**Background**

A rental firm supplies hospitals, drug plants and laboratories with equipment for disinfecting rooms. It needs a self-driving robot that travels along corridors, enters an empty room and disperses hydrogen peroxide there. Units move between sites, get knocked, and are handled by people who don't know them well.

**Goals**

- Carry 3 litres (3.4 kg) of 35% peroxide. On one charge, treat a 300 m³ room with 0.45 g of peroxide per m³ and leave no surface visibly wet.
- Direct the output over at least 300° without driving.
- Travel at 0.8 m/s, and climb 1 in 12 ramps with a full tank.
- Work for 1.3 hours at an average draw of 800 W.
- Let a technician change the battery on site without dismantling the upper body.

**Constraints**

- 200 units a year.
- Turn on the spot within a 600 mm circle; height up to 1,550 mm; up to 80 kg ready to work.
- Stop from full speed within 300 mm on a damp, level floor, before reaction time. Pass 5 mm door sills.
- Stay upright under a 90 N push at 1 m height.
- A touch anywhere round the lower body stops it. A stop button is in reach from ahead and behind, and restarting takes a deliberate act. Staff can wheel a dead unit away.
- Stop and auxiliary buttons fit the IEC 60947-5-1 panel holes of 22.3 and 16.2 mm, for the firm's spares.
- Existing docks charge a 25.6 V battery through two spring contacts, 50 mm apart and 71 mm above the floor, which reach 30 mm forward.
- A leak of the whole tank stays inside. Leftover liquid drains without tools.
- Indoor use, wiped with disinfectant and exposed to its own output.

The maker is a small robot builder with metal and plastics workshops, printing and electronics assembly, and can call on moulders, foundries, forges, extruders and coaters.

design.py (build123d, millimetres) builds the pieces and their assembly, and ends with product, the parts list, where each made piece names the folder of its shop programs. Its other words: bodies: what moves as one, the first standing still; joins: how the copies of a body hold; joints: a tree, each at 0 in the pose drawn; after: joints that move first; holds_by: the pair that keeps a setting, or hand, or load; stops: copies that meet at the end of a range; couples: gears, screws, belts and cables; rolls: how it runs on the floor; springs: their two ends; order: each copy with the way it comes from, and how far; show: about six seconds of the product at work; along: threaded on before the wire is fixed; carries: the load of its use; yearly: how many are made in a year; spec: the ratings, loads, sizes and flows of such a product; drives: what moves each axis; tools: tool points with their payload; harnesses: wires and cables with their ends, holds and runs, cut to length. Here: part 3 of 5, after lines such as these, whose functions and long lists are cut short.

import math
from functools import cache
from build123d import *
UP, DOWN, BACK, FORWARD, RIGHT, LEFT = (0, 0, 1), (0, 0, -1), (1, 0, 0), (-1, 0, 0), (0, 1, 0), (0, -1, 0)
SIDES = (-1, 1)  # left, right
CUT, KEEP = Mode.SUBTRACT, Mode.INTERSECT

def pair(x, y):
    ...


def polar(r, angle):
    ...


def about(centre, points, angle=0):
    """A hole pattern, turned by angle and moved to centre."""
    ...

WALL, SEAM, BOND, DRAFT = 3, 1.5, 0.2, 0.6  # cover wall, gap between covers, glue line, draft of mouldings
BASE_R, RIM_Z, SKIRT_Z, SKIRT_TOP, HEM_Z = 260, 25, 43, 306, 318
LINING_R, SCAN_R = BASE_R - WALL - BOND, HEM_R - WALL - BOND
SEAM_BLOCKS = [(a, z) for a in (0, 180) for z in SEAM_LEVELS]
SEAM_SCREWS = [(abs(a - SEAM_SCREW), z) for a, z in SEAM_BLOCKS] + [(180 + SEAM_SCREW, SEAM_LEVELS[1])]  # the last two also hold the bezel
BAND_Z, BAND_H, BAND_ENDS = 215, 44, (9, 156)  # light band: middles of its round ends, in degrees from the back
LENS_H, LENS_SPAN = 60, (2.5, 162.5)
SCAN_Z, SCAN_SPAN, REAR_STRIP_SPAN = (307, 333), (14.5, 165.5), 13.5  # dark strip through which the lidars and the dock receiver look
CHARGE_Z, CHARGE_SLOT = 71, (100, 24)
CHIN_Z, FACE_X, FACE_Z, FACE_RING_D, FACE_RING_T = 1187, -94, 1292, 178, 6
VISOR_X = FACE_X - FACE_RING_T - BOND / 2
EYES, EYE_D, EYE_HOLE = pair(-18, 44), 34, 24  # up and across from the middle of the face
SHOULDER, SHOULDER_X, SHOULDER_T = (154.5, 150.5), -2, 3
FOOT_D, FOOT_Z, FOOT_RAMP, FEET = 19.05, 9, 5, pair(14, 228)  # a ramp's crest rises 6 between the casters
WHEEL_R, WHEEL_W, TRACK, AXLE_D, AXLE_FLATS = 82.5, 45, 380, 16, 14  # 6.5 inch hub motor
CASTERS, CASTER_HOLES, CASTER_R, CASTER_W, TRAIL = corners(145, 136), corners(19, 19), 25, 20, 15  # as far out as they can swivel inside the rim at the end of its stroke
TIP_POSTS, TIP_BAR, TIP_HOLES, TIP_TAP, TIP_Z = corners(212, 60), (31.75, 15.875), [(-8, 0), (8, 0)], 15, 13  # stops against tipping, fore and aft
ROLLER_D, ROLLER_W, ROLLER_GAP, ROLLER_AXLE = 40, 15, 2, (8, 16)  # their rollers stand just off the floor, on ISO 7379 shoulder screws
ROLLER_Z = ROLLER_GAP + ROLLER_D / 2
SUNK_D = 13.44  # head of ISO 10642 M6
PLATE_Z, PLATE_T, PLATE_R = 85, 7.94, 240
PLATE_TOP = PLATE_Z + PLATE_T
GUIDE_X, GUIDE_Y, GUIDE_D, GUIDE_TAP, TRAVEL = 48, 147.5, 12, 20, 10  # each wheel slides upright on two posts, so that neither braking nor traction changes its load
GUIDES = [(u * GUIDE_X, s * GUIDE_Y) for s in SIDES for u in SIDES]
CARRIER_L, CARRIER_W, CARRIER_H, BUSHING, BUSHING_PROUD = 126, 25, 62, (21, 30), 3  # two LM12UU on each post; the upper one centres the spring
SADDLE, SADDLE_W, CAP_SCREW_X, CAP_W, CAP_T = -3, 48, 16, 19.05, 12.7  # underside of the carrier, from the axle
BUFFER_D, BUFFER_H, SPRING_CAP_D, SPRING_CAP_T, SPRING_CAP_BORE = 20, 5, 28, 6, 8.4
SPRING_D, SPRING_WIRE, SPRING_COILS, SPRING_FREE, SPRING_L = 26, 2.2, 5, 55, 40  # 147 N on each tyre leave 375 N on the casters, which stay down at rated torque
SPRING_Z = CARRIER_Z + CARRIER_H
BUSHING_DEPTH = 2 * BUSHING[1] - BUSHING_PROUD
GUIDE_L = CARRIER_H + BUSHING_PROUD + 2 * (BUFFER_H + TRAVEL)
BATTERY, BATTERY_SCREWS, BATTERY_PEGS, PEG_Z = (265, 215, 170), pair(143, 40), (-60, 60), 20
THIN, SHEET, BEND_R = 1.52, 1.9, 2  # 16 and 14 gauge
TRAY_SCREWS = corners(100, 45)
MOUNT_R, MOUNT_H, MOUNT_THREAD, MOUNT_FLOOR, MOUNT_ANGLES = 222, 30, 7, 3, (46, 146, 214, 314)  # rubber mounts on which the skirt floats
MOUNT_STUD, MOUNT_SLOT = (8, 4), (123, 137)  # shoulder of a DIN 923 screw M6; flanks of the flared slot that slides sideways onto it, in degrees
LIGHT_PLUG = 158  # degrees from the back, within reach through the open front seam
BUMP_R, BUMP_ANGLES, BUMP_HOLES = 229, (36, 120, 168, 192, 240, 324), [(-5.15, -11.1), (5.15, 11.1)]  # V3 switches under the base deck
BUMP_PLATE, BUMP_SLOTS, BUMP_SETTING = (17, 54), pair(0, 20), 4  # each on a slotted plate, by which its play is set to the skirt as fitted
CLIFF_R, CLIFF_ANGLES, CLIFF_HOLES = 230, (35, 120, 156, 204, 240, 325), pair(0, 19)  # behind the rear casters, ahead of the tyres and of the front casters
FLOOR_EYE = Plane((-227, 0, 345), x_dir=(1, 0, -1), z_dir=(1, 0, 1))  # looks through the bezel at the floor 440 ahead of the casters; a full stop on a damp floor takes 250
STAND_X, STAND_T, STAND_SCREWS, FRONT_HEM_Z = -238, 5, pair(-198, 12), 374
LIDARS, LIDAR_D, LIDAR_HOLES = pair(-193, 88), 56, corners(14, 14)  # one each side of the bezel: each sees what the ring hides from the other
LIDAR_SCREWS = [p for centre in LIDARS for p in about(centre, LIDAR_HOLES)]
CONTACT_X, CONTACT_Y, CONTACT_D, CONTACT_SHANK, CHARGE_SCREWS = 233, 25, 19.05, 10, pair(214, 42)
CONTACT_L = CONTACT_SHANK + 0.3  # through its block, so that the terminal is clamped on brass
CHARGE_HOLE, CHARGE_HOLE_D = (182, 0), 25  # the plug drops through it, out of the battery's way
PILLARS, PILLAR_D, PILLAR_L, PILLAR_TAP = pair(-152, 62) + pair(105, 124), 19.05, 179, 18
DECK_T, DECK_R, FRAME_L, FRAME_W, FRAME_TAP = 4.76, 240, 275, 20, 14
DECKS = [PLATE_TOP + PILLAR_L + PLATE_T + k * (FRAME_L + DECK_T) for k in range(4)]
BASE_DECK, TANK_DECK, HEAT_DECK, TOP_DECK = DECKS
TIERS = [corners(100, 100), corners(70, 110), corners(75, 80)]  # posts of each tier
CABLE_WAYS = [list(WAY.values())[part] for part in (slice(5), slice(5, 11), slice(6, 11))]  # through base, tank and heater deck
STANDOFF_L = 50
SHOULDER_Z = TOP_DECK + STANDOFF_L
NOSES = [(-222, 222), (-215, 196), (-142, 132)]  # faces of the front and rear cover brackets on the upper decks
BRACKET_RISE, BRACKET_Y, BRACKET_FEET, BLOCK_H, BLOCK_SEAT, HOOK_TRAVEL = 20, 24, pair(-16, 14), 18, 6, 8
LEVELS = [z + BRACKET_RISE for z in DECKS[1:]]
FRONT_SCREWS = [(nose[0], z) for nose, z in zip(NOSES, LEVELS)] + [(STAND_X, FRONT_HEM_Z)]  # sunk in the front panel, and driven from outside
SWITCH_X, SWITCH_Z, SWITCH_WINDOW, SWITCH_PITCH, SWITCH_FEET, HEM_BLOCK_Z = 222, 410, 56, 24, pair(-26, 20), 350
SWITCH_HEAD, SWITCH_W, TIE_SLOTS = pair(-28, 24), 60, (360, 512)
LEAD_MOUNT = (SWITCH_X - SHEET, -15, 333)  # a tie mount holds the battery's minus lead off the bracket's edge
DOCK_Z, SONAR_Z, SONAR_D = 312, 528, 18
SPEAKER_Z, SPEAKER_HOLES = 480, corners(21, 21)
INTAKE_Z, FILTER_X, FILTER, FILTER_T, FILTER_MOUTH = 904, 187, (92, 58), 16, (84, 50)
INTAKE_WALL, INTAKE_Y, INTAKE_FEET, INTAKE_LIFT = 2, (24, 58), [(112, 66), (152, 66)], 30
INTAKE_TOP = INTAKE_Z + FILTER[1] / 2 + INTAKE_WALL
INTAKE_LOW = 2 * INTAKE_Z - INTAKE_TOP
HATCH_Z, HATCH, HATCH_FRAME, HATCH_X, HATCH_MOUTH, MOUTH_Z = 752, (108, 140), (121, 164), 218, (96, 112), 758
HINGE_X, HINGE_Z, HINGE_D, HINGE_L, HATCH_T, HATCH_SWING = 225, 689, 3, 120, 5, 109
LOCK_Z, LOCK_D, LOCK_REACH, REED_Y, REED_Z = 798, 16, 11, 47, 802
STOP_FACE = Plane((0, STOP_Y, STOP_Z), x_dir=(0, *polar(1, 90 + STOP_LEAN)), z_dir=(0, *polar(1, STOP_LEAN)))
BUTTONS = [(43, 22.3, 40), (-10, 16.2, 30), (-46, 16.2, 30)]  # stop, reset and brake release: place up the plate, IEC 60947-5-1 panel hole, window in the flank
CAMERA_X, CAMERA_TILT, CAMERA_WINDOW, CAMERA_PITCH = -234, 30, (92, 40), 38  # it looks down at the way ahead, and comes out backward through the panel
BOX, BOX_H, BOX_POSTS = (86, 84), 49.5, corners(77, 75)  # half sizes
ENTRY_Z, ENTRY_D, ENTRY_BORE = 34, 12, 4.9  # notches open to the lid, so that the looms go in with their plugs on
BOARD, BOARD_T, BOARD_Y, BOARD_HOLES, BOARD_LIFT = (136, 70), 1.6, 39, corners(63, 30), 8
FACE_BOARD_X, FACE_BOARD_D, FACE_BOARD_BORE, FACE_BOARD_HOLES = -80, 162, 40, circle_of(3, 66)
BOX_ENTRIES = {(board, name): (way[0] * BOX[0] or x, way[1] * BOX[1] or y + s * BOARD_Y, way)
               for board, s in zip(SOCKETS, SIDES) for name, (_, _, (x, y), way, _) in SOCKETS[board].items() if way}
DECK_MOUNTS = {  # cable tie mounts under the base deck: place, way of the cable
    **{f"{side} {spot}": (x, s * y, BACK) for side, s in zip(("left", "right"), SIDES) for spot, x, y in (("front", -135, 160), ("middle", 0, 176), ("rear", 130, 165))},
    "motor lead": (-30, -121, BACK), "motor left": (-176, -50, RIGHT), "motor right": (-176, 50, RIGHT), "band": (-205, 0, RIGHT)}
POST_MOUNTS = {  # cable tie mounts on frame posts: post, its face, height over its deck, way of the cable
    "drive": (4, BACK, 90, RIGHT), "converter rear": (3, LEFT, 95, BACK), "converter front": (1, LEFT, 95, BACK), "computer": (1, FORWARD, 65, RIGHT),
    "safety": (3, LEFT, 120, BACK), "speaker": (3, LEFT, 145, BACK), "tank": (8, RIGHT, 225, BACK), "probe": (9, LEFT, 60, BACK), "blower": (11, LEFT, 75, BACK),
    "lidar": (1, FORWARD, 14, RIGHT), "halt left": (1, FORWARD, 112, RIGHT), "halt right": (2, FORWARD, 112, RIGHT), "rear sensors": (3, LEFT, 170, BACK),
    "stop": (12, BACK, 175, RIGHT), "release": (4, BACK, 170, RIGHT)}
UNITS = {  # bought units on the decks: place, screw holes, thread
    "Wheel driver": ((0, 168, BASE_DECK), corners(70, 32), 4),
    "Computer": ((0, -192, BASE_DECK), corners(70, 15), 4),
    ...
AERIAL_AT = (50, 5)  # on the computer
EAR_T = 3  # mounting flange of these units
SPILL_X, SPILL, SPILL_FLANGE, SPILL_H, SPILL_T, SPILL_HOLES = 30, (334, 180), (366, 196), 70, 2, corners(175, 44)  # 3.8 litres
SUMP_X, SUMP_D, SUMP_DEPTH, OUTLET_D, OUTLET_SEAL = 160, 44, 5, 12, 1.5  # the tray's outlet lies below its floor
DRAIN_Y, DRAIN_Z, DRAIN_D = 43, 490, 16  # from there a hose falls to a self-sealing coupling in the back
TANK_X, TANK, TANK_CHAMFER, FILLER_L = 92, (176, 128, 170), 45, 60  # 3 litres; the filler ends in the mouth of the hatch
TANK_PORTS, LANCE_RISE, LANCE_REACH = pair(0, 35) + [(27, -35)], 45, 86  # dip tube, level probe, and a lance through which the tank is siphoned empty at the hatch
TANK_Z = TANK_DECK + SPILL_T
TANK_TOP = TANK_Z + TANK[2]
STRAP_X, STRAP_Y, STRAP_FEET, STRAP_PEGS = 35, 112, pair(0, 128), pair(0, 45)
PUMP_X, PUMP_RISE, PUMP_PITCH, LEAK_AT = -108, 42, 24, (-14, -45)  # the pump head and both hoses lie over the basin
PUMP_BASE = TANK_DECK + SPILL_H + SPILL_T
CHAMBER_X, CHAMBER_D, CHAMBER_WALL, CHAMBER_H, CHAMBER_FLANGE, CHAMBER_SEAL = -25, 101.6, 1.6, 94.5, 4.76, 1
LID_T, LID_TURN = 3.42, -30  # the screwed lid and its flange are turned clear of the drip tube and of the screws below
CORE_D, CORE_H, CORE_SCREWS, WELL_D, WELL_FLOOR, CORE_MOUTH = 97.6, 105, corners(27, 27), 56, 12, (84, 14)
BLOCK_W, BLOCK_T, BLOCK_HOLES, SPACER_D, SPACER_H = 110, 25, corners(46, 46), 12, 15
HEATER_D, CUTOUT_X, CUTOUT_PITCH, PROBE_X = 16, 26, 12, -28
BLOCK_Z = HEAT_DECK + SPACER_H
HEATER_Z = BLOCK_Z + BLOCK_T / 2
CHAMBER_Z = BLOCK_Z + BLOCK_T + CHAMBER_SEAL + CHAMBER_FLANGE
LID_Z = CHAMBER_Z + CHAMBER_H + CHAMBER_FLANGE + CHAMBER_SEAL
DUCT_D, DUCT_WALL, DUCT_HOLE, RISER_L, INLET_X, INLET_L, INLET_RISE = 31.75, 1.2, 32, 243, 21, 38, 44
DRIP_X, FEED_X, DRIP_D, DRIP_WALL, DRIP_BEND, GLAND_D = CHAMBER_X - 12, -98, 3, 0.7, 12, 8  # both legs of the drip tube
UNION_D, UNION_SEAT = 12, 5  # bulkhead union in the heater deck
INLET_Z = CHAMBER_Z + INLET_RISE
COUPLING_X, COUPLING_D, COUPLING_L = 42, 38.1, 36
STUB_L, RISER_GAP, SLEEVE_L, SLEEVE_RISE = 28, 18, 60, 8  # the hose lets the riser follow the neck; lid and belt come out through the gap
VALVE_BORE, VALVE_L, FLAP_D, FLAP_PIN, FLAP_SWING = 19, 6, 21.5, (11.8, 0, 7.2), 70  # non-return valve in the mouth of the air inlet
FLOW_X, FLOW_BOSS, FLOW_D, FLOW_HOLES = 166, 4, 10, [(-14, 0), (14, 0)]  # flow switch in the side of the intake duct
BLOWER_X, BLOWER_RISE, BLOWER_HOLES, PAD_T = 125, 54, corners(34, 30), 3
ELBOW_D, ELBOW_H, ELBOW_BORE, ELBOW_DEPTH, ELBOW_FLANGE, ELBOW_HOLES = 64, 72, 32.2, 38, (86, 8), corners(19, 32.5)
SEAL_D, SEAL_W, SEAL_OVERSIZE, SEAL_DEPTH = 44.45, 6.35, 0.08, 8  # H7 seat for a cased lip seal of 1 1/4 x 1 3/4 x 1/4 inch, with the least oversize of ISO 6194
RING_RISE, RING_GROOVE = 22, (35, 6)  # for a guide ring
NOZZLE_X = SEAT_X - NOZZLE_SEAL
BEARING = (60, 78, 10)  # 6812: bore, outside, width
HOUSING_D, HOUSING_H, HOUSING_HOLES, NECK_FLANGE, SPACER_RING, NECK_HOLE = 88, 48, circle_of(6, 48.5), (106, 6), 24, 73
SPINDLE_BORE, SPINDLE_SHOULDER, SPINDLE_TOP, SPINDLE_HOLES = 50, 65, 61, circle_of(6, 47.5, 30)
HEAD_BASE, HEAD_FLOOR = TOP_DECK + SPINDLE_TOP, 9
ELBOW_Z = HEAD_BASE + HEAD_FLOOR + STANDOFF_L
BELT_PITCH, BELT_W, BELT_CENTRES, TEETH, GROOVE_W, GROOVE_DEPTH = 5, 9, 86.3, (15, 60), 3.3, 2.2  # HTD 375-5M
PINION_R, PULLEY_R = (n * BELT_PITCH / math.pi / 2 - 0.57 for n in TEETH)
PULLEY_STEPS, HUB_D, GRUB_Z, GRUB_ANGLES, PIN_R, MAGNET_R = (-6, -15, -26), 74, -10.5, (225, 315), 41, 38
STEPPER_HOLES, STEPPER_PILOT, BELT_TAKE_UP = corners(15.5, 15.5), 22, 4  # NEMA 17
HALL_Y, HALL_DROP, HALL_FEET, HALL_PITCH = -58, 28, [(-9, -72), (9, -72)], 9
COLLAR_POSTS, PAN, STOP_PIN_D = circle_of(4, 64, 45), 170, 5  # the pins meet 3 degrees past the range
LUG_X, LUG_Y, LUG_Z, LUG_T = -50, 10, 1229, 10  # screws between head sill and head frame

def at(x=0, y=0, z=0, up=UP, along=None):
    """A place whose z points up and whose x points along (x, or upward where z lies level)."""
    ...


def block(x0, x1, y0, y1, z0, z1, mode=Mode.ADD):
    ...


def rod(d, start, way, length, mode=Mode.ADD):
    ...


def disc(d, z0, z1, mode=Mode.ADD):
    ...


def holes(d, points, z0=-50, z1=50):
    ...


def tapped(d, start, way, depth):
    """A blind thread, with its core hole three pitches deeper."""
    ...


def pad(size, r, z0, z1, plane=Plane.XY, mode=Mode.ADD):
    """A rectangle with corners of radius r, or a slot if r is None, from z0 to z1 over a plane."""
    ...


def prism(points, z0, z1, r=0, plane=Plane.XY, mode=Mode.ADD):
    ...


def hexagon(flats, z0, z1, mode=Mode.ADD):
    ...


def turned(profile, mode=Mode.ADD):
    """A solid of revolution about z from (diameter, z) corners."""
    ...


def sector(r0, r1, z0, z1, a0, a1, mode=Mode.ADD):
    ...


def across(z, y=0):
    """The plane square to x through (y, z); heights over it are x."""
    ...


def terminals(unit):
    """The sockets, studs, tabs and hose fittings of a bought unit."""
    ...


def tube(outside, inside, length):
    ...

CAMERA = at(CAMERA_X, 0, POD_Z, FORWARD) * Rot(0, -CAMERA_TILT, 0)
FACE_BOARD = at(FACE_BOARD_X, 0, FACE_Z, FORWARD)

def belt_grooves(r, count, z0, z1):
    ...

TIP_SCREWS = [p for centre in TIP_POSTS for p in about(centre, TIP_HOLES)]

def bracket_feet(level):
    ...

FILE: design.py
FLOW_SEAT = Plane((FLOW_X, INTAKE_Y[1] + FLOW_BOSS, INTAKE_Z), x_dir=UP, z_dir=RIGHT)


def make_intake_duct():
    """It leads room air from the filter behind the vents, past the air sensor, into the blower."""
    (near, far), w, low = INTAKE_Y, INTAKE_WALL, INTAKE_LOW
    end, ear, sensor = BLOWER_X - 22, INTAKE_FEET[0][1] + 6, UNITS["Air sensor"]
    with BuildPart() as part:
        block(end, FILTER_X + 10, near, far, low, INTAKE_TOP)
        block(FILTER_X - 12, FILTER_X + 10, -FILTER[0] / 2 - w, far, low, INTAKE_TOP)
        block(end, INTAKE_FEET[1][0] + 9, far - 8, ear, HEAT_DECK + INTAKE_LIFT, low)
        block(end + w, FILTER_X - w, near + w, far - w, low + w, INTAKE_TOP - 6, CUT)
        pad(FILTER_MOUTH, 3, FILTER_X - 12 + w, FILTER_X, across(INTAKE_Z), CUT)
        pad(FILTER, 2, FILTER_X, 300, across(INTAKE_Z), CUT)
        rod(32.4, (BLOWER_X, near, HEAT_DECK + PAD_T + BLOWER_RISE), RIGHT, w, CUT)
        holes(4.5, INTAKE_FEET, HEAT_DECK, low)
        holes(12.4, [sensor[0][:2]], INTAKE_Z, INTAKE_TOP)
        holes(5, about(*sensor[:2]), INTAKE_Z, INTAKE_TOP)
        pad((38, 16), 3, -FLOW_BOSS, 0, FLOW_SEAT)
        for d, depth, place in [(FLOW_D + 0.4, FLOW_BOSS + w, (0, 0)), *[(4, 5, p) for p in FLOW_HOLES]]:
            rod(d, FLOW_SEAT.from_local_coords(place), LEFT, depth, CUT)
    return part.part


def make_air_coupling():
    return tube(COUPLING_D, DUCT_D - 0.1, COUPLING_L)


def make_riser_sleeve():
    return tube(COUPLING_D, DUCT_D - 0.1, SLEEVE_L)


def make_blower_pad():
    with BuildPart() as part:
        pad((82, 74), 5, 0, PAD_T)
        holes(5, BLOWER_HOLES)
    return part.part


# ================================================================ standard parts
@cache
def cap_screw(d, length):
    head, key = {3: (5.5, 2.5), 4: (7, 3), 5: (8.5, 4), 6: (10, 5), 8: (13, 6)}[d]
    with BuildPart() as part:
        turned([(0, -length), (d - 0.8, -length), (d, 0.4 - length), (d, 0), (head, 0), (head, 0.9 * d), (head - 0.2 * d, d), (0, d)])
        hexagon(key, 0.45 * d, d, CUT)
    return part.part


@cache
def button_screw(d, length):
    with BuildPart() as part:
        turned([(0, -length), (d - 0.8, -length), (d, 0.4 - length), (d, 0), (1.9 * d, 0), (1.9 * d, 0.1 * d), (1.6 * d, 0.33 * d), (0.9 * d, 0.55 * d), (0, 0.55 * d)])
        hexagon({3: 2, 4: 2.5, 6: 4}[d], 0.2 * d, d, CUT)
    return part.part


def set_screw(d, length):
    with BuildPart() as part:
        turned([(0, -length), (d - 1, -length), (d, 0.5 - length), (d, 0), (0, 0)])
        hexagon(d / 2, -2, 0, CUT)
    return part.part


def sunk_screw(length):
    with BuildPart() as part:
        turned([(0, -length), (5.2, -length), (6, 0.4 - length), (6, 3 - SUNK_D / 2), (SUNK_D, 0), (0, 0)])
        hexagon(4, -3, 0, CUT)
    return part.part


def shoulder_screw():
    d, length = ROLLER_AXLE
    with BuildPart() as part:
        turned([(0, -11), (6, -11), (6, 0), (d, 0), (d, length), (13, length), (13, length + 5.5), (0, length + 5.5)])
        hexagon(4, length + 2.2, length + 5.5, CUT)
    return part.part


def guide_post():
    with BuildPart() as part:
        disc(GUIDE_D, 0, GUIDE_L)
        chamfer(part.edges().filter_by(GeomType.CIRCLE), 0.3)
        tapped(8, (0, 0, 0), UP, GUIDE_TAP)
        tapped(8, (0, 0, GUIDE_L), DOWN, GUIDE_TAP)
    return part.part


def mount_screw():
    d, h = MOUNT_STUD
    with BuildPart() as part:
        turned([(0, -9), (6, -9), (6, 0), (d, 0), (d, h), (13, h), (13, h + 3.1), (0, h + 3.1)])
        block(-7, 7, -0.8, 0.8, h + 1.6, h + 4, CUT)
    return part.part


def stepped(*steps, bore=0):
    """Round steps (diameter, from, to) along z."""
    with BuildPart() as part:
        for step in steps:
            disc(*step)
        if bore:
            holes(bore, [(0, 0)], -300, 300)
    return part.part


def split_ring(d, bore, t):
    with BuildPart() as part:
        add(tube(d, bore, t))
        block(0, d, -1.5, 1.5, 0, t, CUT)
    return part.part


def hex_spacer(length):
    with BuildPart() as part:
        hexagon(7, 0, length)
        disc(4, -8, 0)
        disc(4, length - 12, length, CUT)
    return part.part


def grommet(hole, wall, bore, lip=2):
    return stepped((hole, -wall, 0), (hole + 5, 0, lip), (hole + 2.4, -wall - 2, -wall), bore=bore)


def slit_grommet():
    """It is clipped round a finished loom and slid down into a notch; the lid's gasket closes over it."""
    top = BOX_H - ENTRY_Z
    with BuildPart() as part:
        for d, z0, z1 in ((ENTRY_D, -THIN, 0), (ENTRY_D + 5, 0, 2), (ENTRY_D + 5, -THIN - 2, -THIN)):
            disc(d, z0, z1)
            block(0, top, -d / 2, d / 2, z0, z1)
        holes(ENTRY_BORE, [(0, 0)])
        block(0, top, -0.1, 0.1, -5, 5, CUT)
    return part.part


def bearing_outer_ring():
    """With its balls and seals, which lie 0.5 below the faces."""
    with BuildPart() as part:
        add(tube(BEARING[1], NECK_HOLE, BEARING[2]))
        add(stepped((NECK_HOLE + 1, 0.5, BEARING[2] - 0.5), bore=SPINDLE_SHOULDER + 0.05))
    return part.part


def o_ring(bore, cord):
    with BuildPart() as part:
        Torus((bore + cord) / 2, cord / 2)
    return part.part


def lip_seal():
    """A thin PTFE lip in a steel case. It points up, toward the vapour, and runs dry on the riser."""
    case = SEAL_D + SEAL_OVERSIZE
    with BuildPart() as part:
        turned([(DUCT_D + 4, 0), (case, 0), (case, SEAL_W - 0.5), (case - 0.6, SEAL_W), (DUCT_D + 4, SEAL_W)])
        turned([(DUCT_D + 5, 1), (DUCT_D + 5, 2), (DUCT_D + 1.6, 3.7), (DUCT_D + 1.6, 5.5), (DUCT_D, 5.5), (DUCT_D, 3.5)])
    return part.part


def tie_mount():
    with BuildPart() as part:
        pad((19, 19), 1.5, 0, 1.5)
        block(-5, 5, -2, 2, 1, 5)
        block(-2.5, 2.5, -2, 2, 1.5, 3.5, CUT)
    return part.part


def hose_clip():
    with BuildPart() as part:
        add(tube(COUPLING_D + 1.4, COUPLING_D, 9))
        block(COUPLING_D / 2 + 0.2, COUPLING_D / 2 + 8, -8, 8, 0, 9)
    return part.part


# ================================================================ bought units
def wheel_stator():
    with BuildPart() as part:
        disc(AXLE_D, -55, 16)
        for s in SIDES:
            block(s * AXLE_FLATS / 2, s * AXLE_D, -9, 9, -55, -30, CUT)
        disc(22, -30, -12)
        turned([(AXLE_D - 1, -3), (70, -3), (70, -14), (104, -14), (104, 14), (70, 14), (70, 3), (AXLE_D - 1, 3)])
        turned([(47, -15), (71, -15), (71, 15), (47, 15)])  # the brake
        rod(12, (-7, 0, -62), BACK, 27)
        disc(10, -62, -54)
    return part.part


def wheel_rotor():
    with BuildPart() as part:
        turned([(22.1, -22), (50, -22), (56, -20), (122, -20), (122, 20), (56, 20), (50, 22), (0, 22), (0, 16.1), (AXLE_D + 0.1, 16.1), (AXLE_D + 0.1, 3.1), (42, 3.1),
                (42, 16), (105, 16), (105, -16), (46, -16), (46, -3.1), (22.1, -3.1)])
    return part.part


def tyre():
    with BuildPart() as part:
        disc(2 * WHEEL_R, -WHEEL_W / 2, WHEEL_W / 2)
        fillet(part.edges().filter_by(GeomType.CIRCLE), 9)
        holes(122, [(0, 0)])
    return part.part


def caster_plate():
    with BuildPart() as part:
        pad((50, 50), 6, PLATE_Z - 2.5, PLATE_Z)
        disc(12, PLATE_Z - 11, PLATE_Z - 2)
        disc(20, PLATE_Z - 14, PLATE_Z - 11)
        holes(6.6, CASTER_HOLES, 0, PLATE_Z)
    return part.part


def caster_fork():
    with BuildPart() as part:
        turned([(12.1, PLATE_Z - 2.55), (36, PLATE_Z - 2.55), (38, PLATE_Z - 17), (21, PLATE_Z - 17), (21, PLATE_Z - 10.95), (12.1, PLATE_Z - 10.95)])
        for y in (-CASTER_W / 2 - 2.5, CASTER_W / 2 + 0.1):
            prism([(-10, PLATE_Z - 14), (10, PLATE_Z - 14), (TRAIL + 11, CASTER_R - 8), (TRAIL - 7, CASTER_R - 8)], y, y + 2.4, 4, Plane.XZ)
        rod(8, (TRAIL, -CASTER_W / 2 - 1.5, CASTER_R), RIGHT, CASTER_W + 3)
    return part.part


def plain_wheel(d, width):
    with BuildPart() as part:
        disc(d, -width / 2, width / 2)
        fillet(part.edges().filter_by(GeomType.CIRCLE), 4)
        holes(8.1, [(0, 0)])
    return part.part


def battery():
    x = BATTERY[0] / 2
    with BuildPart() as part:
        pad(BATTERY[:2], 8, 0, BATTERY[2])
        chamfer(part.faces().sort_by(Axis.Z)[0].edges(), 3)
        for s in SIDES:
            block(-x, x - 20, s * 38, s * 52, 0, 4, CUT)
        block(x - 4, x + 20, -52, 52, 0, 4)
        holes(6.6, BATTERY_SCREWS)
        for y in BATTERY_PEGS:
            rod(8, (-x, y, PEG_Z - THIN), FORWARD, 7)
        pad((90, 36), 12, x, x + 6, across(135, -30))  # folded pull ring
        pad((76, 22), 6, x, x + 6, across(135, -30), CUT)
        terminals("Battery")
    return part.part


def rubber_mount():
    with BuildPart() as part:
        disc(20, 0, MOUNT_H)
        disc(6, -MOUNT_THREAD, 0)
        disc(6, MOUNT_H - 9, MOUNT_H, CUT)
    return part.part


def bump_switch():
    with BuildPart() as part:
        pad((16, 28), 2, 0, 10)
        block(7, 11.5, -2, 2, 3, 7)
        holes(3.2, BUMP_HOLES)
        terminals("Bump switch")
    return part.part


def range_sensor(name):
    with BuildPart() as part:
        pad((14, 46), 3, 0, 2)
        pad((14, 28), 2, 0, 14)
        disc(10, -6, 0)
        holes(3.2, CLIFF_HOLES)
        terminals(name)
    return part.part


def dock_receiver():
    with BuildPart() as part:
        pad((14, 46), 3, 0, 4)
        pad((14, 28), 2, 0, 13)
        holes(7, pair(0, 6), 12, 13)
        holes(3, CLIFF_HOLES)
        terminals("Dock receiver")
    return part.part


def light_strip():
    with BuildPart() as part:
        sector(LINING_R - 6.2, LINING_R - WALL - 0.1, -20, 20, LENS_SPAN[0] + 1, LENS_SPAN[1] - 1)
        sector(LINING_R - 11, LINING_R - 5, -6, 6, LIGHT_PLUG - 1.2, LIGHT_PLUG + 1.2)
        terminals("Light strip")
    return part.part


def cased(name, flange, case, height, r=3, fins=0):
    """A bought unit in a case on a mounting flange."""
    with BuildPart() as part:
        pad(flange, 4, 0, EAR_T)
        pad(case, r, 0, height)
        for k in range(fins):
            block(8 * k - 4 * fins + 2, 8 * k - 4 * fins + 6, -case[1] / 2, 8 - case[1] / 2, 8, height, CUT)
        holes(4.5, UNITS[name][1], 0, EAR_T)
        terminals(name)
    return part.part


def computer():
    with BuildPart() as part:
        add(cased("Computer", (150, 46), (128, 46), 100, fins=14))
        holes(6.35, [AERIAL_AT], 94, 100)
    return part.part


def lidar():
    with BuildPart() as part:
        turned([(0, 0), (LIDAR_D, 0), (LIDAR_D, 22), (45, 24), (43, 39), (39, 41), (0, 41)])
        holes(3, LIDAR_HOLES, 0, 7)
        terminals("Lidar")
    return part.part


def main_switch():
    with BuildPart() as part:
        pad((62, 44), 12, -7, 0)
        disc(44, -35, 0)
        disc(24, 0, 7)
        block(-11.5, 11.5, -3, 3, 7, 21)
        holes(4, [(s * SWITCH_PITCH, 0) for s in SIDES], -9, 0)
        terminals("Main switch")
    return part.part


def speaker():
    with BuildPart() as part:
        pad((50, 50), 4, -5, 0)
        turned([(0, -20), (28, -20), (28, -11), (46, -5), (0, -5)])
        turned([(0, -6), (14, -6), (42, 0), (0, 0)], CUT)
        holes(3, SPEAKER_HOLES)
        terminals("Speaker")
    return part.part


def depth_camera():
    with BuildPart() as part:
        pad((18, 62), 4, 0, 10)
        pad((10, 2 * CAMERA_PITCH + 8), 3, 0, 2)
        holes(3.2, pair(0, CAMERA_PITCH))
        holes(8, [(0, -20), (0, 20)], 9, 10)
        terminals("Depth camera")
    return part.part


def plugged(name, *steps):
    with BuildPart() as part:
        add(stepped(*steps))
        terminals(name)
    return part.part


def panel_nut(d, flats, height):
    with BuildPart() as part:
        hexagon(flats, 0, height)
        holes(d, [(0, 0)])
    return part.part


def stop_button():
    with BuildPart() as part:
        add(stepped((30, 0, 8), (22, -14, 0), (20, -36, -14)))
        disc(12.1, -4, 8, CUT)
        terminals("Stop button")
    return part.part


def stop_mushroom():
    with BuildPart() as part:
        turned([(0, 0), (12, 0), (12, 14), (40, 14), (40, 21), (32, 25), (0, 27)])
    return part.part


def lock_cam():
    with BuildPart() as part:
        add(stepped((8, -LOCK_REACH - 0.1, 3.05), (13, 3.05, 6)))
        block(-6, 6, -1.5, 1.5, 6, 12)
        block(-2.5, 2.5, -2.5, 2.5, -LOCK_REACH - 2, -LOCK_REACH)
        disc(3, -LOCK_REACH - 2, 6 - LOCK_REACH, CUT)
    return part.part


def lock_tongue():
    with BuildPart() as part:
        pad((32, 14), 6, -LOCK_REACH - 2.1, -LOCK_REACH - 0.1, Plane((9, 0, 0)))
        chamfer(part.faces().sort_by(Axis.Z)[-1].edges(), 1.5)  # draws the door onto its gasket
        block(-2.55, 2.55, -2.55, 2.55, -20, 0, CUT)
    return part.part


def reed_switch():
    with BuildPart() as part:
        pad((28, 12), 2, 0, 7)
        terminals("Reed switch")
    return part.part


FILLER = Plane(((TANK[0] - TANK_CHAMFER) / 2, 0, TANK[2] - TANK_CHAMFER / 2), x_dir=RIGHT, z_dir=(1, 0, 1))


def tank():
    with BuildPart() as part:
        for inset, mode in ((0, Mode.ADD), (2.5, CUT)):
            x, y, top = TANK[0] / 2 - inset, TANK[1] / 2 - inset, TANK[2] - inset
            prism([(-x, inset), (x, inset), (x, top - TANK_CHAMFER + 0.6 * inset), (x - TANK_CHAMFER + 0.6 * inset, top), (-x, top)], -y, y, 8 - inset, Plane.XZ, mode)
        rod(38, FILLER.origin - FILLER.z_dir, FILLER.z_dir, FILLER_L + 1)
        rod(32, FILLER.origin - FILLER.z_dir * 5, FILLER.z_dir, FILLER_L + 8, CUT)
        for x, y in about((STRAP_X - TANK_X, 0), STRAP_PEGS):
            rod(12, (x, y, TANK[2] - 1), UP, 5)
        for x, y in TANK_PORTS:
            rod(24, (x, y, TANK[2] - 1), UP, 9)
        holes(16, TANK_PORTS, TANK[2] - 5, TANK[2] + 8)
    return part.part


def filler_cap():
    with BuildPart() as part:
        disc(46, -16, 4)
        disc(38, -16, 0, CUT)
        holes(2, [(0, 0)])  # vent
    return part.part


def dip_tube():
    with BuildPart() as part:
        add(plugged("Dip tube", (22, 0, 12), (16, -9, 0), (6, -TANK[2] - 2, 0)))
        holes(2, [(0, 0)], -200, 30)
    return part.part


def drain_lance():
    with BuildPart() as part:
        add(stepped((22, 0, 12), (16, -9, 0), (8, -TANK[2] - 4, 0), (14, 0, LANCE_RISE + 8)))
        rod(12, (0, 0, LANCE_RISE), BACK, LANCE_REACH)
        rod(19, (LANCE_REACH, 0, LANCE_RISE), FORWARD, 24)
        rod(8, (LANCE_REACH, 0, LANCE_RISE), FORWARD, 12, CUT)
        rod(5, (0, 0, LANCE_RISE), BACK, LANCE_REACH - 14, CUT)  # up to the valve, which the plug of the drain hose opens
        disc(6, -TANK[2] - 4, LANCE_RISE + 4, CUT)
    return part.part


def drain_outlet():
    with BuildPart() as part:
        add(plugged("Drain outlet", (22, 0, 2), (OUTLET_D, -12, 0)))
        holes(4, [(0, 0)])
        hexagon(6, -3, 2, CUT)
    return part.part


def drain_coupling():
    with BuildPart() as part:
        add(plugged("Drain coupling", (20, 0, 32), (DRAIN_D, -10, 0)))
        disc(8, 20, 32, CUT)
        disc(4, -30, 18, CUT)  # up to the valve
    return part.part


def pump():
    with BuildPart() as part:
        pad((40, 56), 14, 0, 3)
        add(stepped((33, 0, 23), (28, -44, 0)))
        holes(3.4, pair(0, PUMP_PITCH))
        terminals("Pump")
    return part.part


def blower():
    outlet = INLET_Z - HEAT_DECK - PAD_T - BLOWER_RISE
    with BuildPart() as part:
        rod(96, (0, -22, 0), RIGHT, 44)
        rod(44, (0, -22, 0), LEFT, 18)
        rod(32, (0, 22, 0), RIGHT, 14)
        rod(DUCT_D, (0, 0, outlet), FORWARD, BLOWER_X - INLET_X - INLET_L - 1)
        pad((82, 74), 5, -BLOWER_RISE, EAR_T - BLOWER_RISE)
        block(-24, 24, -20, 20, -BLOWER_RISE, -36)
        rod(90, (0, -19, 0), RIGHT, 38, CUT)
        rod(27, (0, 0, outlet), FORWARD, BLOWER_X, CUT)
        rod(27, (0, 0, 0), RIGHT, 40, CUT)
        holes(4.5, BLOWER_HOLES, -BLOWER_RISE, EAR_T - BLOWER_RISE)
        terminals("Blower")
    return part.part


def air_filter():
    """Its foam rim is a push fit in the duct."""
    with BuildPart() as part:
        pad([size + 0.6 for size in FILTER], 2, 0, FILTER_T)
    return part.part


def air_sensor():
    with BuildPart() as part:
        add(cased("Air sensor", (54, 26), (34, 26), 16))
        disc(12, -24, 0)
    return part.part


def drip_gland():
    with BuildPart() as part:
        disc(GLAND_D, -4, 14)
        for z in (0, 8):
            hexagon(11, z, z + 6)
        holes(DRIP_D, [(0, 0)])
    return part.part


def hose_union():
    with BuildPart() as part:
        add(plugged("Hose union", (UNION_D, -14, 0), (GLAND_D, 0, 14)))
        hexagon(16, 0, 4)
        hexagon(11, 8, 14)
        holes(DRIP_D, [(0, 0)], UNION_SEAT, 14)
        holes(DRIP_D - 2 * DRIP_WALL, [(0, 0)])
    return part.part

def valve_seat():
    x, _, z = FLAP_PIN
    with BuildPart() as part:
        add(stepped((DUCT_D - 0.2, -1, 0), (DUCT_D - 2 * DUCT_WALL - 0.5, 0, VALVE_L), bore=VALVE_BORE))
        for s in SIDES:
            block(x - 1, x + 1.4, s * 3.1, s * 5, VALVE_L, z + 1.2)
        rod(1, (x, -4, z), RIGHT, 8)
    return part.part


def valve_flap():
    x, _, z = FLAP_PIN
    with BuildPart() as part:
        disc(FLAP_D, VALVE_L, VALVE_L + 0.8)
        block(x - 3, x, -3, 3, VALVE_L + 0.2, z)
        rod(2.2, (x, -3, z), RIGHT, 6)
        rod(1.1, (x, -3, z), RIGHT, 6, CUT)
    return part.part


def flow_switch():
    with BuildPart() as part:
        pad((36, 14), 3, 0, 2)
        pad((18, 14), 2, 0, 12)
        disc(FLOW_D, -8, 0)
        block(-4.5, 4.5, -0.4, 0.4, -32, -7)  # the vane
        holes(3.2, FLOW_HOLES)
        terminals("Flow switch")
    return part.part


def jacket():
    with BuildPart() as part:
        sector(CHAMBER_D / 2, CHAMBER_D / 2 + 10, 0, CHAMBER_H - 12, 22, 338)
    return part.part


def thermal_cutout():
    with BuildPart() as part:
        pad((31, 8), None, 0, 1)
        disc(17, 0, 14)
        holes(3.3, [(s * CUTOUT_PITCH, 0) for s in SIDES])
        terminals("Thermal cut-out")
    return part.part


def pan_motor():
    with BuildPart() as part:
        pad((42, 42), 5, 0, 40)
        disc(STEPPER_PILOT, -2, 0)
        add(stepped((5.05, -2, 36), (22.5, 7.95, 30.05)), mode=CUT)
        block(-8, 8, 20, 26, 27, 37)
        holes(3, STEPPER_HOLES, 0, 6.5)
        terminals("Pan motor")
    return part.part


def pan_motor_shaft():
    with BuildPart() as part:
        add(stepped((5, -24, 35), (22, 8, 30)))
        block(-3, 3, 2, 3, -24, -6, CUT)
    return part.part


def pinion():
    with BuildPart() as part:
        disc(2 * PINION_R, -25.5, -15.5)
        belt_grooves(PINION_R, TEETH[0], -25.5, -15.5)
        add([stepped((17, -14.5, -7), (28, -15.5, -14.5)), stepped((28, -26.5, -25.5))])
        holes(5, [(0, 0)])
        rod(4, (0, 0, GRUB_Z), RIGHT, 10, CUT)
    return part.part


def belt():
    lean = math.degrees(math.asin((PULLEY_R - PINION_R) / BELT_CENTRES))
    with BuildPart() as part:
        for back, mode in ((1.7, Mode.ADD), (0.02, CUT)):
            (x0, y0), (x1, y1) = polar(PULLEY_R + back, lean), about((0, BELT_CENTRES), [polar(PINION_R + back, lean)])[0]
            with BuildSketch():
                with BuildLine():
                    ThreePointArc((-x0, y0), (0, -PULLEY_R - back), (x0, y0))
                    Line((x0, y0), (x1, y1))
                    ThreePointArc((x1, y1), (0, BELT_CENTRES + PINION_R + back), (-x1, y1))
                    Line((-x1, y1), (-x0, y0))
                make_face()
            extrude(amount=BELT_W, dir=UP, mode=mode)
    return part.part


def hall_switch():
    with BuildPart() as part:
        pad((25.5, 11), 2, 0, 3)
        pad((6.5, 11), 1, -6, 0)
        holes(3.2, [(s * HALL_PITCH, 0) for s in SIDES])
        terminals("Hall switch")
    return part.part


def eye_lens():
    with BuildPart() as part:
        turned([(EYE_HOLE - 2, -5), (EYE_HOLE - 0.6, -5), (EYE_HOLE + 0.8, -2.5), (EYE_HOLE - 0.2, -2.5), (EYE_HOLE - 0.2, -0.2), (EYE_D, -0.2), (EYE_D - 2, 1.6), (EYE_HOLE, 1.6), (EYE_HOLE - 2, 0.8), (12, 2), (0, 2.4), (0, 1.4), (12, 1), (EYE_HOLE - 2, -0.4)])
    return part.part


# ================================================================ places
def on(points, z, up=UP):
    return [at(x, y, z, up) for x, y in points]


def round_base(angles, r, z, up=UP):
    return [Rot(0, 0, a) * at(r, 0, z, up) for a in angles]


def radial(spots, r):
    return [Rot(0, 0, a) * at(r, 0, z, BACK) for a, z in spots]


def within(places, inner):
    return [outer * place for outer in places for place in inner]


def both_flanks(z):
    return [at(z=z, up=DOWN), at(z=z)]


def unit_screws(z):
    return [p for name, (place, pattern, d) in UNITS.items() if place[2] == z and d == 4 for p in on(about(place, pattern), z + EAR_T)]


HUBS = [at(0, s * TRACK / 2, WHEEL_R, (0, s, 0)) for s in SIDES]
ROLLERS = [at(x, y - math.copysign(TIP_BAR[1] / 2, y), ROLLER_Z, LEFT if y > 0 else RIGHT) for x, y in TIP_POSTS]
POSTS = [p for tier, z in zip(TIERS, DECKS) for p in on(tier, z)]
CAP_Z = WHEEL_R - AXLE_FLATS / 2 - CAP_T
CONTACTS = [at(CONTACT_X, s * CONTACT_Y, CHARGE_Z, BACK) for s in SIDES]
BOARDS = on(pair(0, BOARD_Y), BASE_DECK + BOARD_LIFT)
LID_TOP = BASE_DECK + THIN + STANDOFF_L
VISOR = at(VISOR_X, 0, FACE_Z, FORWARD)
NOZZLE = at(NOZZLE_X, 0, FACE_Z, FORWARD)
STOP, RESET, RELEASE = (STOP_FACE.location * at(rise) for rise, _, _ in BUTTONS)
LOCK = at(HATCH_X + 2 + HATCH_T, 0, LOCK_Z, BACK)
BUMPS, DOCK = round_base(BUMP_ANGLES, BUMP_R, BASE_DECK - PLATE_T - DECK_T, DOWN), at(SWITCH_X, 0, DOCK_Z, BACK)
FRONT_BRACKETS, REAR_BRACKETS = ([at(nose[k], 0, z, along=way) for nose, z in zip(NOSES, DECKS[1:])] for k, way in enumerate((FORWARD, BACK)))
PUMP = at(PUMP_X, 0, PUMP_BASE + PUMP_RISE, BACK)
CHAMBER_LID, VALVE = at(CHAMBER_X, 0, LID_Z) * Rot(0, 0, LID_TURN), at(INLET_X + INLET_L, 0, INLET_Z, FORWARD)
DRAIN = at(SWITCH_X, DRAIN_Y, DRAIN_Z, BACK)
CUTOUT = at(CHAMBER_X + CUTOUT_X, -BLOCK_W / 2, HEATER_Z, LEFT, BACK)
HALL = at(0, -MAGNET_R, TOP_DECK - DECK_T - HALL_DROP)
REAR_SCREWS = [(NOSES[k][1], y, z) for y in (-BRACKET_Y, BRACKET_Y, 0) for k, z in enumerate(LEVELS)] + [(SWITCH_X, 0, HEM_BLOCK_Z)]
PLACES = {  # pieces that aren't listed are drawn where they stand
    **{name: [at(*place)] for name, (place, _, _) in UNITS.items()},
    "Chassis plate": [at(z=PLATE_Z)],
    "Caster plate": on(CASTERS, 0), "Caster fork": on(CASTERS, 0), "Caster wheel": on(about((TRAIL, 0), CASTERS), CASTER_R, RIGHT),
    "Caster screw": within(on(CASTERS, 0), on(CASTER_HOLES, PLATE_Z - 2.5, DOWN)),
    "Foot": on(FEET, FOOT_Z), "Foot screw": on(FEET, PLATE_TOP),
    "Tip post": on(TIP_POSTS, TIP_Z), "Tip screw": on(TIP_SCREWS, PLATE_TOP), "Tip roller": within(ROLLERS, [at(z=ROLLER_AXLE[1] / 2)]), "Roller screw": ROLLERS,
    "Guide post": on(GUIDES, PLATE_TOP), "Guide screw": on(GUIDES, PLATE_Z, DOWN), "Wheel carrier": [at(0, s * GUIDE_Y, WHEEL_R, LEFT, BACK) for s in SIDES],
    "Ball bushing": within(on(GUIDES, SPRING_Z - BUSHING_DEPTH), [at(), at(z=BUSHING[1])]),
    "Wheel stator": HUBS, "Wheel rotor": HUBS, "Tyre": HUBS,
    "Axle cap": on(pair(0, GUIDE_Y), CAP_Z), "Axle screw": on([(u * CAP_SCREW_X, s * GUIDE_Y) for s in SIDES for u in SIDES], CAP_Z, DOWN),
    "Buffer": on(GUIDES, PLATE_TOP) + on(GUIDES, PLATE_TOP + GUIDE_L - BUFFER_H),
    "Suspension spring": on(GUIDES, SPRING_Z), "Spring cap": on(GUIDES, SPRING_Z + SPRING_L), "Spring screw": on(GUIDES, SPRING_Z + SPRING_L + SPRING_CAP_T),
    "Battery tray": [at(z=PLATE_TOP)], "Tray screw": on(TRAY_SCREWS, PLATE_TOP + THIN),
    "Battery": [at(z=PLATE_TOP + THIN)], "Battery screw": on(BATTERY_SCREWS, PLATE_TOP + THIN + 4),
    "Cliff sensor": round_base(CLIFF_ANGLES, CLIFF_R, PLATE_TOP), "Cliff screw": within(round_base(CLIFF_ANGLES, CLIFF_R, PLATE_TOP), on(CLIFF_HOLES, 2)),
    "Bump switch": BUMPS, "Bump screw": within(BUMPS, on(BUMP_HOLES, 10)), "Bump pad": round_base(BUMP_ANGLES, 0, BASE_DECK - PLATE_T - DECK_T - 12.5),
    "Bump plate": BUMPS, "Setting screw": within(BUMPS, on(BUMP_SLOTS, 0)),
    "Skirt mount": round_base(MOUNT_ANGLES, MOUNT_R, PLATE_TOP), "Skirt screw": round_base(MOUNT_ANGLES, MOUNT_R, PLATE_TOP + MOUNT_H),
    "Skirt bracket": round_base(MOUNT_ANGLES[1::2], 0, PLATE_TOP + MOUNT_H), "Mirrored skirt bracket": round_base(MOUNT_ANGLES[::2], 0, PLATE_TOP + MOUNT_H),
    "Skirt rim": round_base((0, 180), 0, 0), "Seam block": [Rot(0, 0, a) * at(z=z) for a, z in SEAM_BLOCKS],
    "Seam insert": radial(SEAM_SCREWS, BASE_R - WALL - 0.1), "Seam screw": radial(SEAM_SCREWS[:-2], BASE_R),
    "Charge block": [at(z=PLATE_Z)], "Charge screw": on(CHARGE_SCREWS, PLATE_Z - 5, DOWN), "Charge contact": CONTACTS,
    "Contact washer": within(CONTACTS, [at(z=-CONTACT_L, up=DOWN)]), "Contact screw": within(CONTACTS, [at(z=-CONTACT_L - 1, up=DOWN)]),
    "Pillar": on(PILLARS, PLATE_TOP), "Pillar screw": on(PILLARS, PLATE_Z, DOWN) + on(PILLARS, BASE_DECK),
    "Light band": both_flanks(BAND_Z), "Light strip": both_flanks(BAND_Z), "Scan strip": both_flanks(sum(SCAN_Z) / 2),
    "Base deck": [at(z=BASE_DECK)], "Tank deck": [at(z=TANK_DECK)], "Heater deck": [at(z=HEAT_DECK)], "Top deck": [at(z=TOP_DECK)],
    "Frame post": POSTS,
    "Post screw": [p for tier, z in zip(TIERS, DECKS) for p in on(tier, z - DECK_T, DOWN) + on(tier, z + FRAME_L + DECK_T)][4:],
    "Frame screw": on(TIERS[0], BASE_DECK - PLATE_T, DOWN),
    "Deck grommet": [p for ways, z in zip(CABLE_WAYS[1:], DECKS[1:]) for p in on(ways, z)], "Plate grommet": on(CABLE_WAYS[0], BASE_DECK), "Charge grommet": on([CHARGE_HOLE], PLATE_TOP),
    "Cover bracket": REAR_BRACKETS + FRONT_BRACKETS[2:], "Slotted bracket": FRONT_BRACKETS[:2],
    "Bracket screw": [p for k, z in enumerate(DECKS[1:]) for p in on(bracket_feet(k), z + SHEET)]
    + on(about((SWITCH_X, 0), SWITCH_FEET), BASE_DECK + SHEET) + on(about((SWITCH_X, 0), SWITCH_HEAD), BASE_DECK + FRAME_L - SHEET, DOWN),
    "Clinch nut": [at(x - SHEET, y, z, FORWARD) for x, y, z in REAR_SCREWS] + [at(x + SHEET, 0, z, BACK) for x, z in FRONT_SCREWS[:3]],
    "Cover screw": [at(x + BLOCK_SEAT, y, z, BACK) for x, y, z in REAR_SCREWS],
    "Panel insert": [at(STAND_X, 0, FRONT_HEM_Z, FORWARD)], "Panel screw": [at(x - BLOCK_SEAT, 0, z, FORWARD) for x, z in FRONT_SCREWS],
    "Unit screw": unit_screws(BASE_DECK) + unit_screws(HEAT_DECK) + unit_screws(INTAKE_TOP) + on(INTAKE_FEET, INTAKE_LOW),
    "Lidar": on(LIDARS, BASE_DECK), "Lidar screw": on(LIDAR_SCREWS, BASE_DECK - PLATE_T, DOWN),
    "Stand screw": on(STAND_SCREWS, BASE_DECK + STAND_T),
    "Floor sensor": [FLOOR_EYE.location], "Dock receiver": [DOCK], "Sensor screw": within([FLOOR_EYE.location], on(CLIFF_HOLES, 2)) + within([DOCK], on(CLIFF_HOLES, -SHEET, DOWN))
    + within([FLOW_SEAT.location], on(FLOW_HOLES, 2)),
    "Sonar": [at(SWITCH_X, 0, SONAR_Z, BACK)], "Sonar nut": [at(SWITCH_X - SHEET, 0, SONAR_Z, FORWARD)],
    "Tie mount": [at(x, y, BASE_DECK - PLATE_T, DOWN, way) for x, y, way in DECK_MOUNTS.values()]
    + [at(*(POSTS[k - 1].position + Vector(face) * FRAME_W / 2 + (0, 0, rise)), face, way) for k, face, rise, way in POST_MOUNTS.values()] + [at(*LEAD_MOUNT, FORWARD, RIGHT)],
    "Aerial": [at(*UNITS["Computer"][0]) * at(*AERIAL_AT, 100)],
    "Switch bracket": [at(SWITCH_X, 0, BASE_DECK)], "Main switch": [at(SWITCH_X - SHEET, 0, SWITCH_Z, BACK)],
    "Switch screw": [at(SWITCH_X, 0, SWITCH_Z + s * SWITCH_PITCH, BACK) for s in SIDES],
    "Speaker": [at(SWITCH_X - SHEET, 0, SPEAKER_Z, BACK)], "Speaker screw": [at(SWITCH_X, y, SPEAKER_Z + z, BACK) for y, z in SPEAKER_HOLES],
    "Electronics box": [at(z=BASE_DECK)], "Box grommet": [at(x, y, BASE_DECK + ENTRY_Z, way) for x, y, way in BOX_ENTRIES.values()],
    "Board standoff": within(BOARDS, on(BOARD_HOLES, -BOARD_LIFT)), "Control board": BOARDS[:1], "Process board": BOARDS[1:],
    "Board screw": within(BOARDS, on(BOARD_HOLES, BOARD_T)) + within([FACE_BOARD], on(FACE_BOARD_HOLES, BOARD_T)),
    "Hex spacer": on(BOX_POSTS, BASE_DECK + THIN) + on(COLLAR_POSTS, TOP_DECK) + on(ELBOW_HOLES, HEAD_BASE + HEAD_FLOOR), "Short spacer": on(INTAKE_FEET, HEAT_DECK),
    "Box gasket": [at(z=LID_TOP - 3)], "Box lid": [at(z=LID_TOP)], "Lid screw": on(BOX_POSTS, LID_TOP + THIN),
    "Spill tray": [at(SPILL_X, 0, TANK_DECK)], "Long spacer": on(about((SPILL_X, 0), SPILL_HOLES), TANK_DECK),
    "Spill screw": on(about((SPILL_X, 0), SPILL_HOLES[:2]), PUMP_BASE + SHEET) + on(about((SPILL_X, 0), SPILL_HOLES[2:]), PUMP_BASE),
    "Tank": [at(TANK_X, 0, TANK_Z)], "Filler cap": [at(TANK_X, 0, TANK_Z) * FILLER.offset(FILLER_L).location],
    "Dip tube": on(about((TANK_X, 0), TANK_PORTS[:1]), TANK_TOP + 8), "Level probe": on(about((TANK_X, 0), TANK_PORTS[1:2]), TANK_TOP + 8),
    "Drain lance": on(about((TANK_X, 0), TANK_PORTS[2:]), TANK_TOP + 8), "Drain coupling": [DRAIN], "Coupling nut": [DRAIN * at(z=-SHEET, up=DOWN)],
    "Outlet washer": [at(SUMP_X, DRAIN_Y, TANK_Z - SUMP_DEPTH)], "Drain outlet": [at(SUMP_X, DRAIN_Y, TANK_Z - SUMP_DEPTH + 0.8 * OUTLET_SEAL)],
    "Outlet nut": [at(SUMP_X, DRAIN_Y, TANK_DECK - SUMP_DEPTH, DOWN)],
    "Tank strap": [at(STRAP_X, 0, TANK_DECK)], "Strap screw": on(about((STRAP_X, 0), STRAP_FEET), TANK_DECK + SHEET),
    "Pump bracket": [at(PUMP_X, 0, PUMP_BASE)], "Pump": [PUMP], "Pump screw": within([PUMP], on(pair(0, PUMP_PITCH), 3)),
    "Leak probe": on(about((PUMP_X, 0), [LEAK_AT]), PUMP_BASE + SHEET), "Probe nut": on(about((PUMP_X, 0), [LEAK_AT]), PUMP_BASE, DOWN),
    "Heat spacer": on(about((CHAMBER_X, 0), BLOCK_HOLES), HEAT_DECK), "Heater block": [at(CHAMBER_X, 0, BLOCK_Z)],
    "Cartridge heater": [at(CHAMBER_X, -BLOCK_W / 2, HEATER_Z, LEFT, BACK)], "Heater set screw": [at(CHAMBER_X, 0, HEATER_Z - HEATER_D / 2 - 5, DOWN)],
    "Thermal cut-out": [CUTOUT], "Cut-out screw": within([CUTOUT], on([(s * CUTOUT_PITCH, 0) for s in SIDES], 1)),
    "Temperature probe": [at(CHAMBER_X + PROBE_X, -BLOCK_W / 2, HEATER_Z, LEFT)],
    "Evaporator core": [at(CHAMBER_X, 0, BLOCK_Z + BLOCK_T)], "Core screw": on(about((CHAMBER_X, 0), CORE_SCREWS), BLOCK_Z, DOWN),
    "Chamber gasket": [at(CHAMBER_X, 0, BLOCK_Z + BLOCK_T), CHAMBER_LID * at(z=-CHAMBER_SEAL)],
    "Chamber flange": [at(CHAMBER_X, 0, CHAMBER_Z - CHAMBER_FLANGE)], "Chamber wall": [at(CHAMBER_X, 0, CHAMBER_Z)], "Chamber lid": [CHAMBER_LID],
    "Lid flange": [CHAMBER_LID * at(z=-CHAMBER_SEAL - CHAMBER_FLANGE)], "Chamber lid screw": within([CHAMBER_LID], on(BLOCK_HOLES, LID_T)),
    "Vapour stub": [at(z=LID_Z - 2)], "Riser": [at(z=LID_Z - 2 + STUB_L + RISER_GAP)],
    "Air inlet": [at(INLET_X, 0, INLET_Z, BACK)], "Valve seat": [VALVE], "Valve flap": [VALVE], "Flow switch": [FLOW_SEAT.location],
    "Drip gland": [at(DRIP_X, 0, LID_Z + LID_T)], "Hose union": [at(FEED_X, 0, HEAT_DECK)], "Union nut": [at(FEED_X, 0, HEAT_DECK - DECK_T, DOWN)],
    "Chamber screw": on(about((CHAMBER_X, 0), BLOCK_HOLES), CHAMBER_Z), "Jacket": [at(CHAMBER_X, 0, CHAMBER_Z + 8)], "Riser sleeve": [at(z=LID_Z + SLEEVE_RISE)],
    "Air coupling": [at(COUPLING_X, 0, INLET_Z, BACK)], "Hose clip": [at(COUPLING_X + x, 0, INLET_Z, BACK) for x in (4, 23)] + [at(z=LID_Z + SLEEVE_RISE + z, along=LEFT) for z in (4, 40)],
    "Blower pad": [at(BLOWER_X, 0, HEAT_DECK)], "Blower": [at(BLOWER_X, 0, HEAT_DECK + PAD_T + BLOWER_RISE)],
    "Blower screw": on(about((BLOWER_X, 0), BLOWER_HOLES), HEAT_DECK + PAD_T + EAR_T), "Air filter": [across(INTAKE_Z).offset(FILTER_X).location],
    "Duct insert": on(about(*UNITS["Air sensor"][:2]), INTAKE_TOP),
    "Neck housing": [at(z=TOP_DECK)], "Neck spindle": [at(z=TOP_DECK)], "Neck pulley": [at(z=TOP_DECK)], "Bearing spacer": [at(z=TOP_DECK + BEARING[2])], "Inner spacer": [at(z=TOP_DECK + BEARING[2])],
    **{f"Bearing {ring} ring": [at(z=TOP_DECK), at(z=TOP_DECK + BEARING[2] + SPACER_RING)] for ring in ("inner", "outer")},
    "Housing screw": on(HOUSING_HOLES, TOP_DECK - DECK_T, DOWN),
    "Pulley set screw": [Rot(0, 0, a) * at(BEARING[0] / 2 + 5.98, 0, TOP_DECK + GRUB_Z, BACK) for a in GRUB_ANGLES] + [at(0, BELT_CENTRES + 8, TOP_DECK + GRUB_Z, RIGHT)],
    "Stop pin": [at(PIN_R, 0, TOP_DECK - 12)], "Pulley pin": [at(-PIN_R, 0, TOP_DECK + PULLEY_STEPS[2])], "Magnet": [at(0, -MAGNET_R, TOP_DECK + PULLEY_STEPS[2]), at(HATCH_X + 2, REED_Y, REED_Z, BACK)],
    "Pan motor": [at(0, BELT_CENTRES, TOP_DECK)], "Pan motor shaft": [at(0, BELT_CENTRES, TOP_DECK)], "Motor pulley": [at(0, BELT_CENTRES, TOP_DECK)],
    "Motor screw": on(about((0, BELT_CENTRES), STEPPER_HOLES), TOP_DECK - DECK_T, DOWN), "Belt": [at(z=TOP_DECK + PULLEY_STEPS[2] + 1)],
    "Hall bracket": [at(z=TOP_DECK - DECK_T)], "Hall bracket screw": on(HALL_FEET, TOP_DECK - DECK_T - SHEET, DOWN),
    "Small clinch nut": within([PUMP], on(pair(0, PUMP_PITCH), -SHEET, DOWN)) + within([HALL], on([(s * HALL_PITCH, 0) for s in SIDES], -SHEET, DOWN)),
    "Hall switch": [HALL], "Hall screw": within([HALL], on([(s * HALL_PITCH, 0) for s in SIDES], 3)),
    "Shoulder cover": [at(z=SHOULDER_Z)], "Collar": [at(z=SHOULDER_Z + SHOULDER_T)], "Collar screw": on(COLLAR_POSTS, SHOULDER_Z + SHOULDER_T + 3),
    "Head frame": [at(z=HEAD_BASE)], "Head frame screw": on(SPINDLE_HOLES, HEAD_BASE + HEAD_FLOOR),
    "Head insert": on(ELBOW_HOLES, HEAD_BASE + HEAD_FLOOR) + on(pair(LUG_X, LUG_Y), LUG_Z, FORWARD),
    "Swivel elbow": [at(z=ELBOW_Z)], "Swivel seal": [at(z=ELBOW_Z + SEAL_DEPTH - SEAL_W)], "Guide ring": [at(z=ELBOW_Z + RING_RISE - RING_GROOVE[1] / 2 + 0.1)],
    "Elbow washer": on(ELBOW_HOLES, ELBOW_Z + ELBOW_FLANGE[1]), "Elbow screw": on(ELBOW_HOLES, ELBOW_Z + ELBOW_FLANGE[1] + 0.8),
    "Head screw": on(pair(LUG_X - LUG_T, LUG_Y), LUG_Z, FORWARD),
    "Small insert": within([FACE_BOARD], on(FACE_BOARD_HOLES, 0)) + within([CAMERA], on(pair(0, CAMERA_PITCH), 2, DOWN)) + within([FLOOR_EYE.location], on(CLIFF_HOLES, 0))
    + within([FLOW_SEAT.location], on(FLOW_HOLES, 0)),
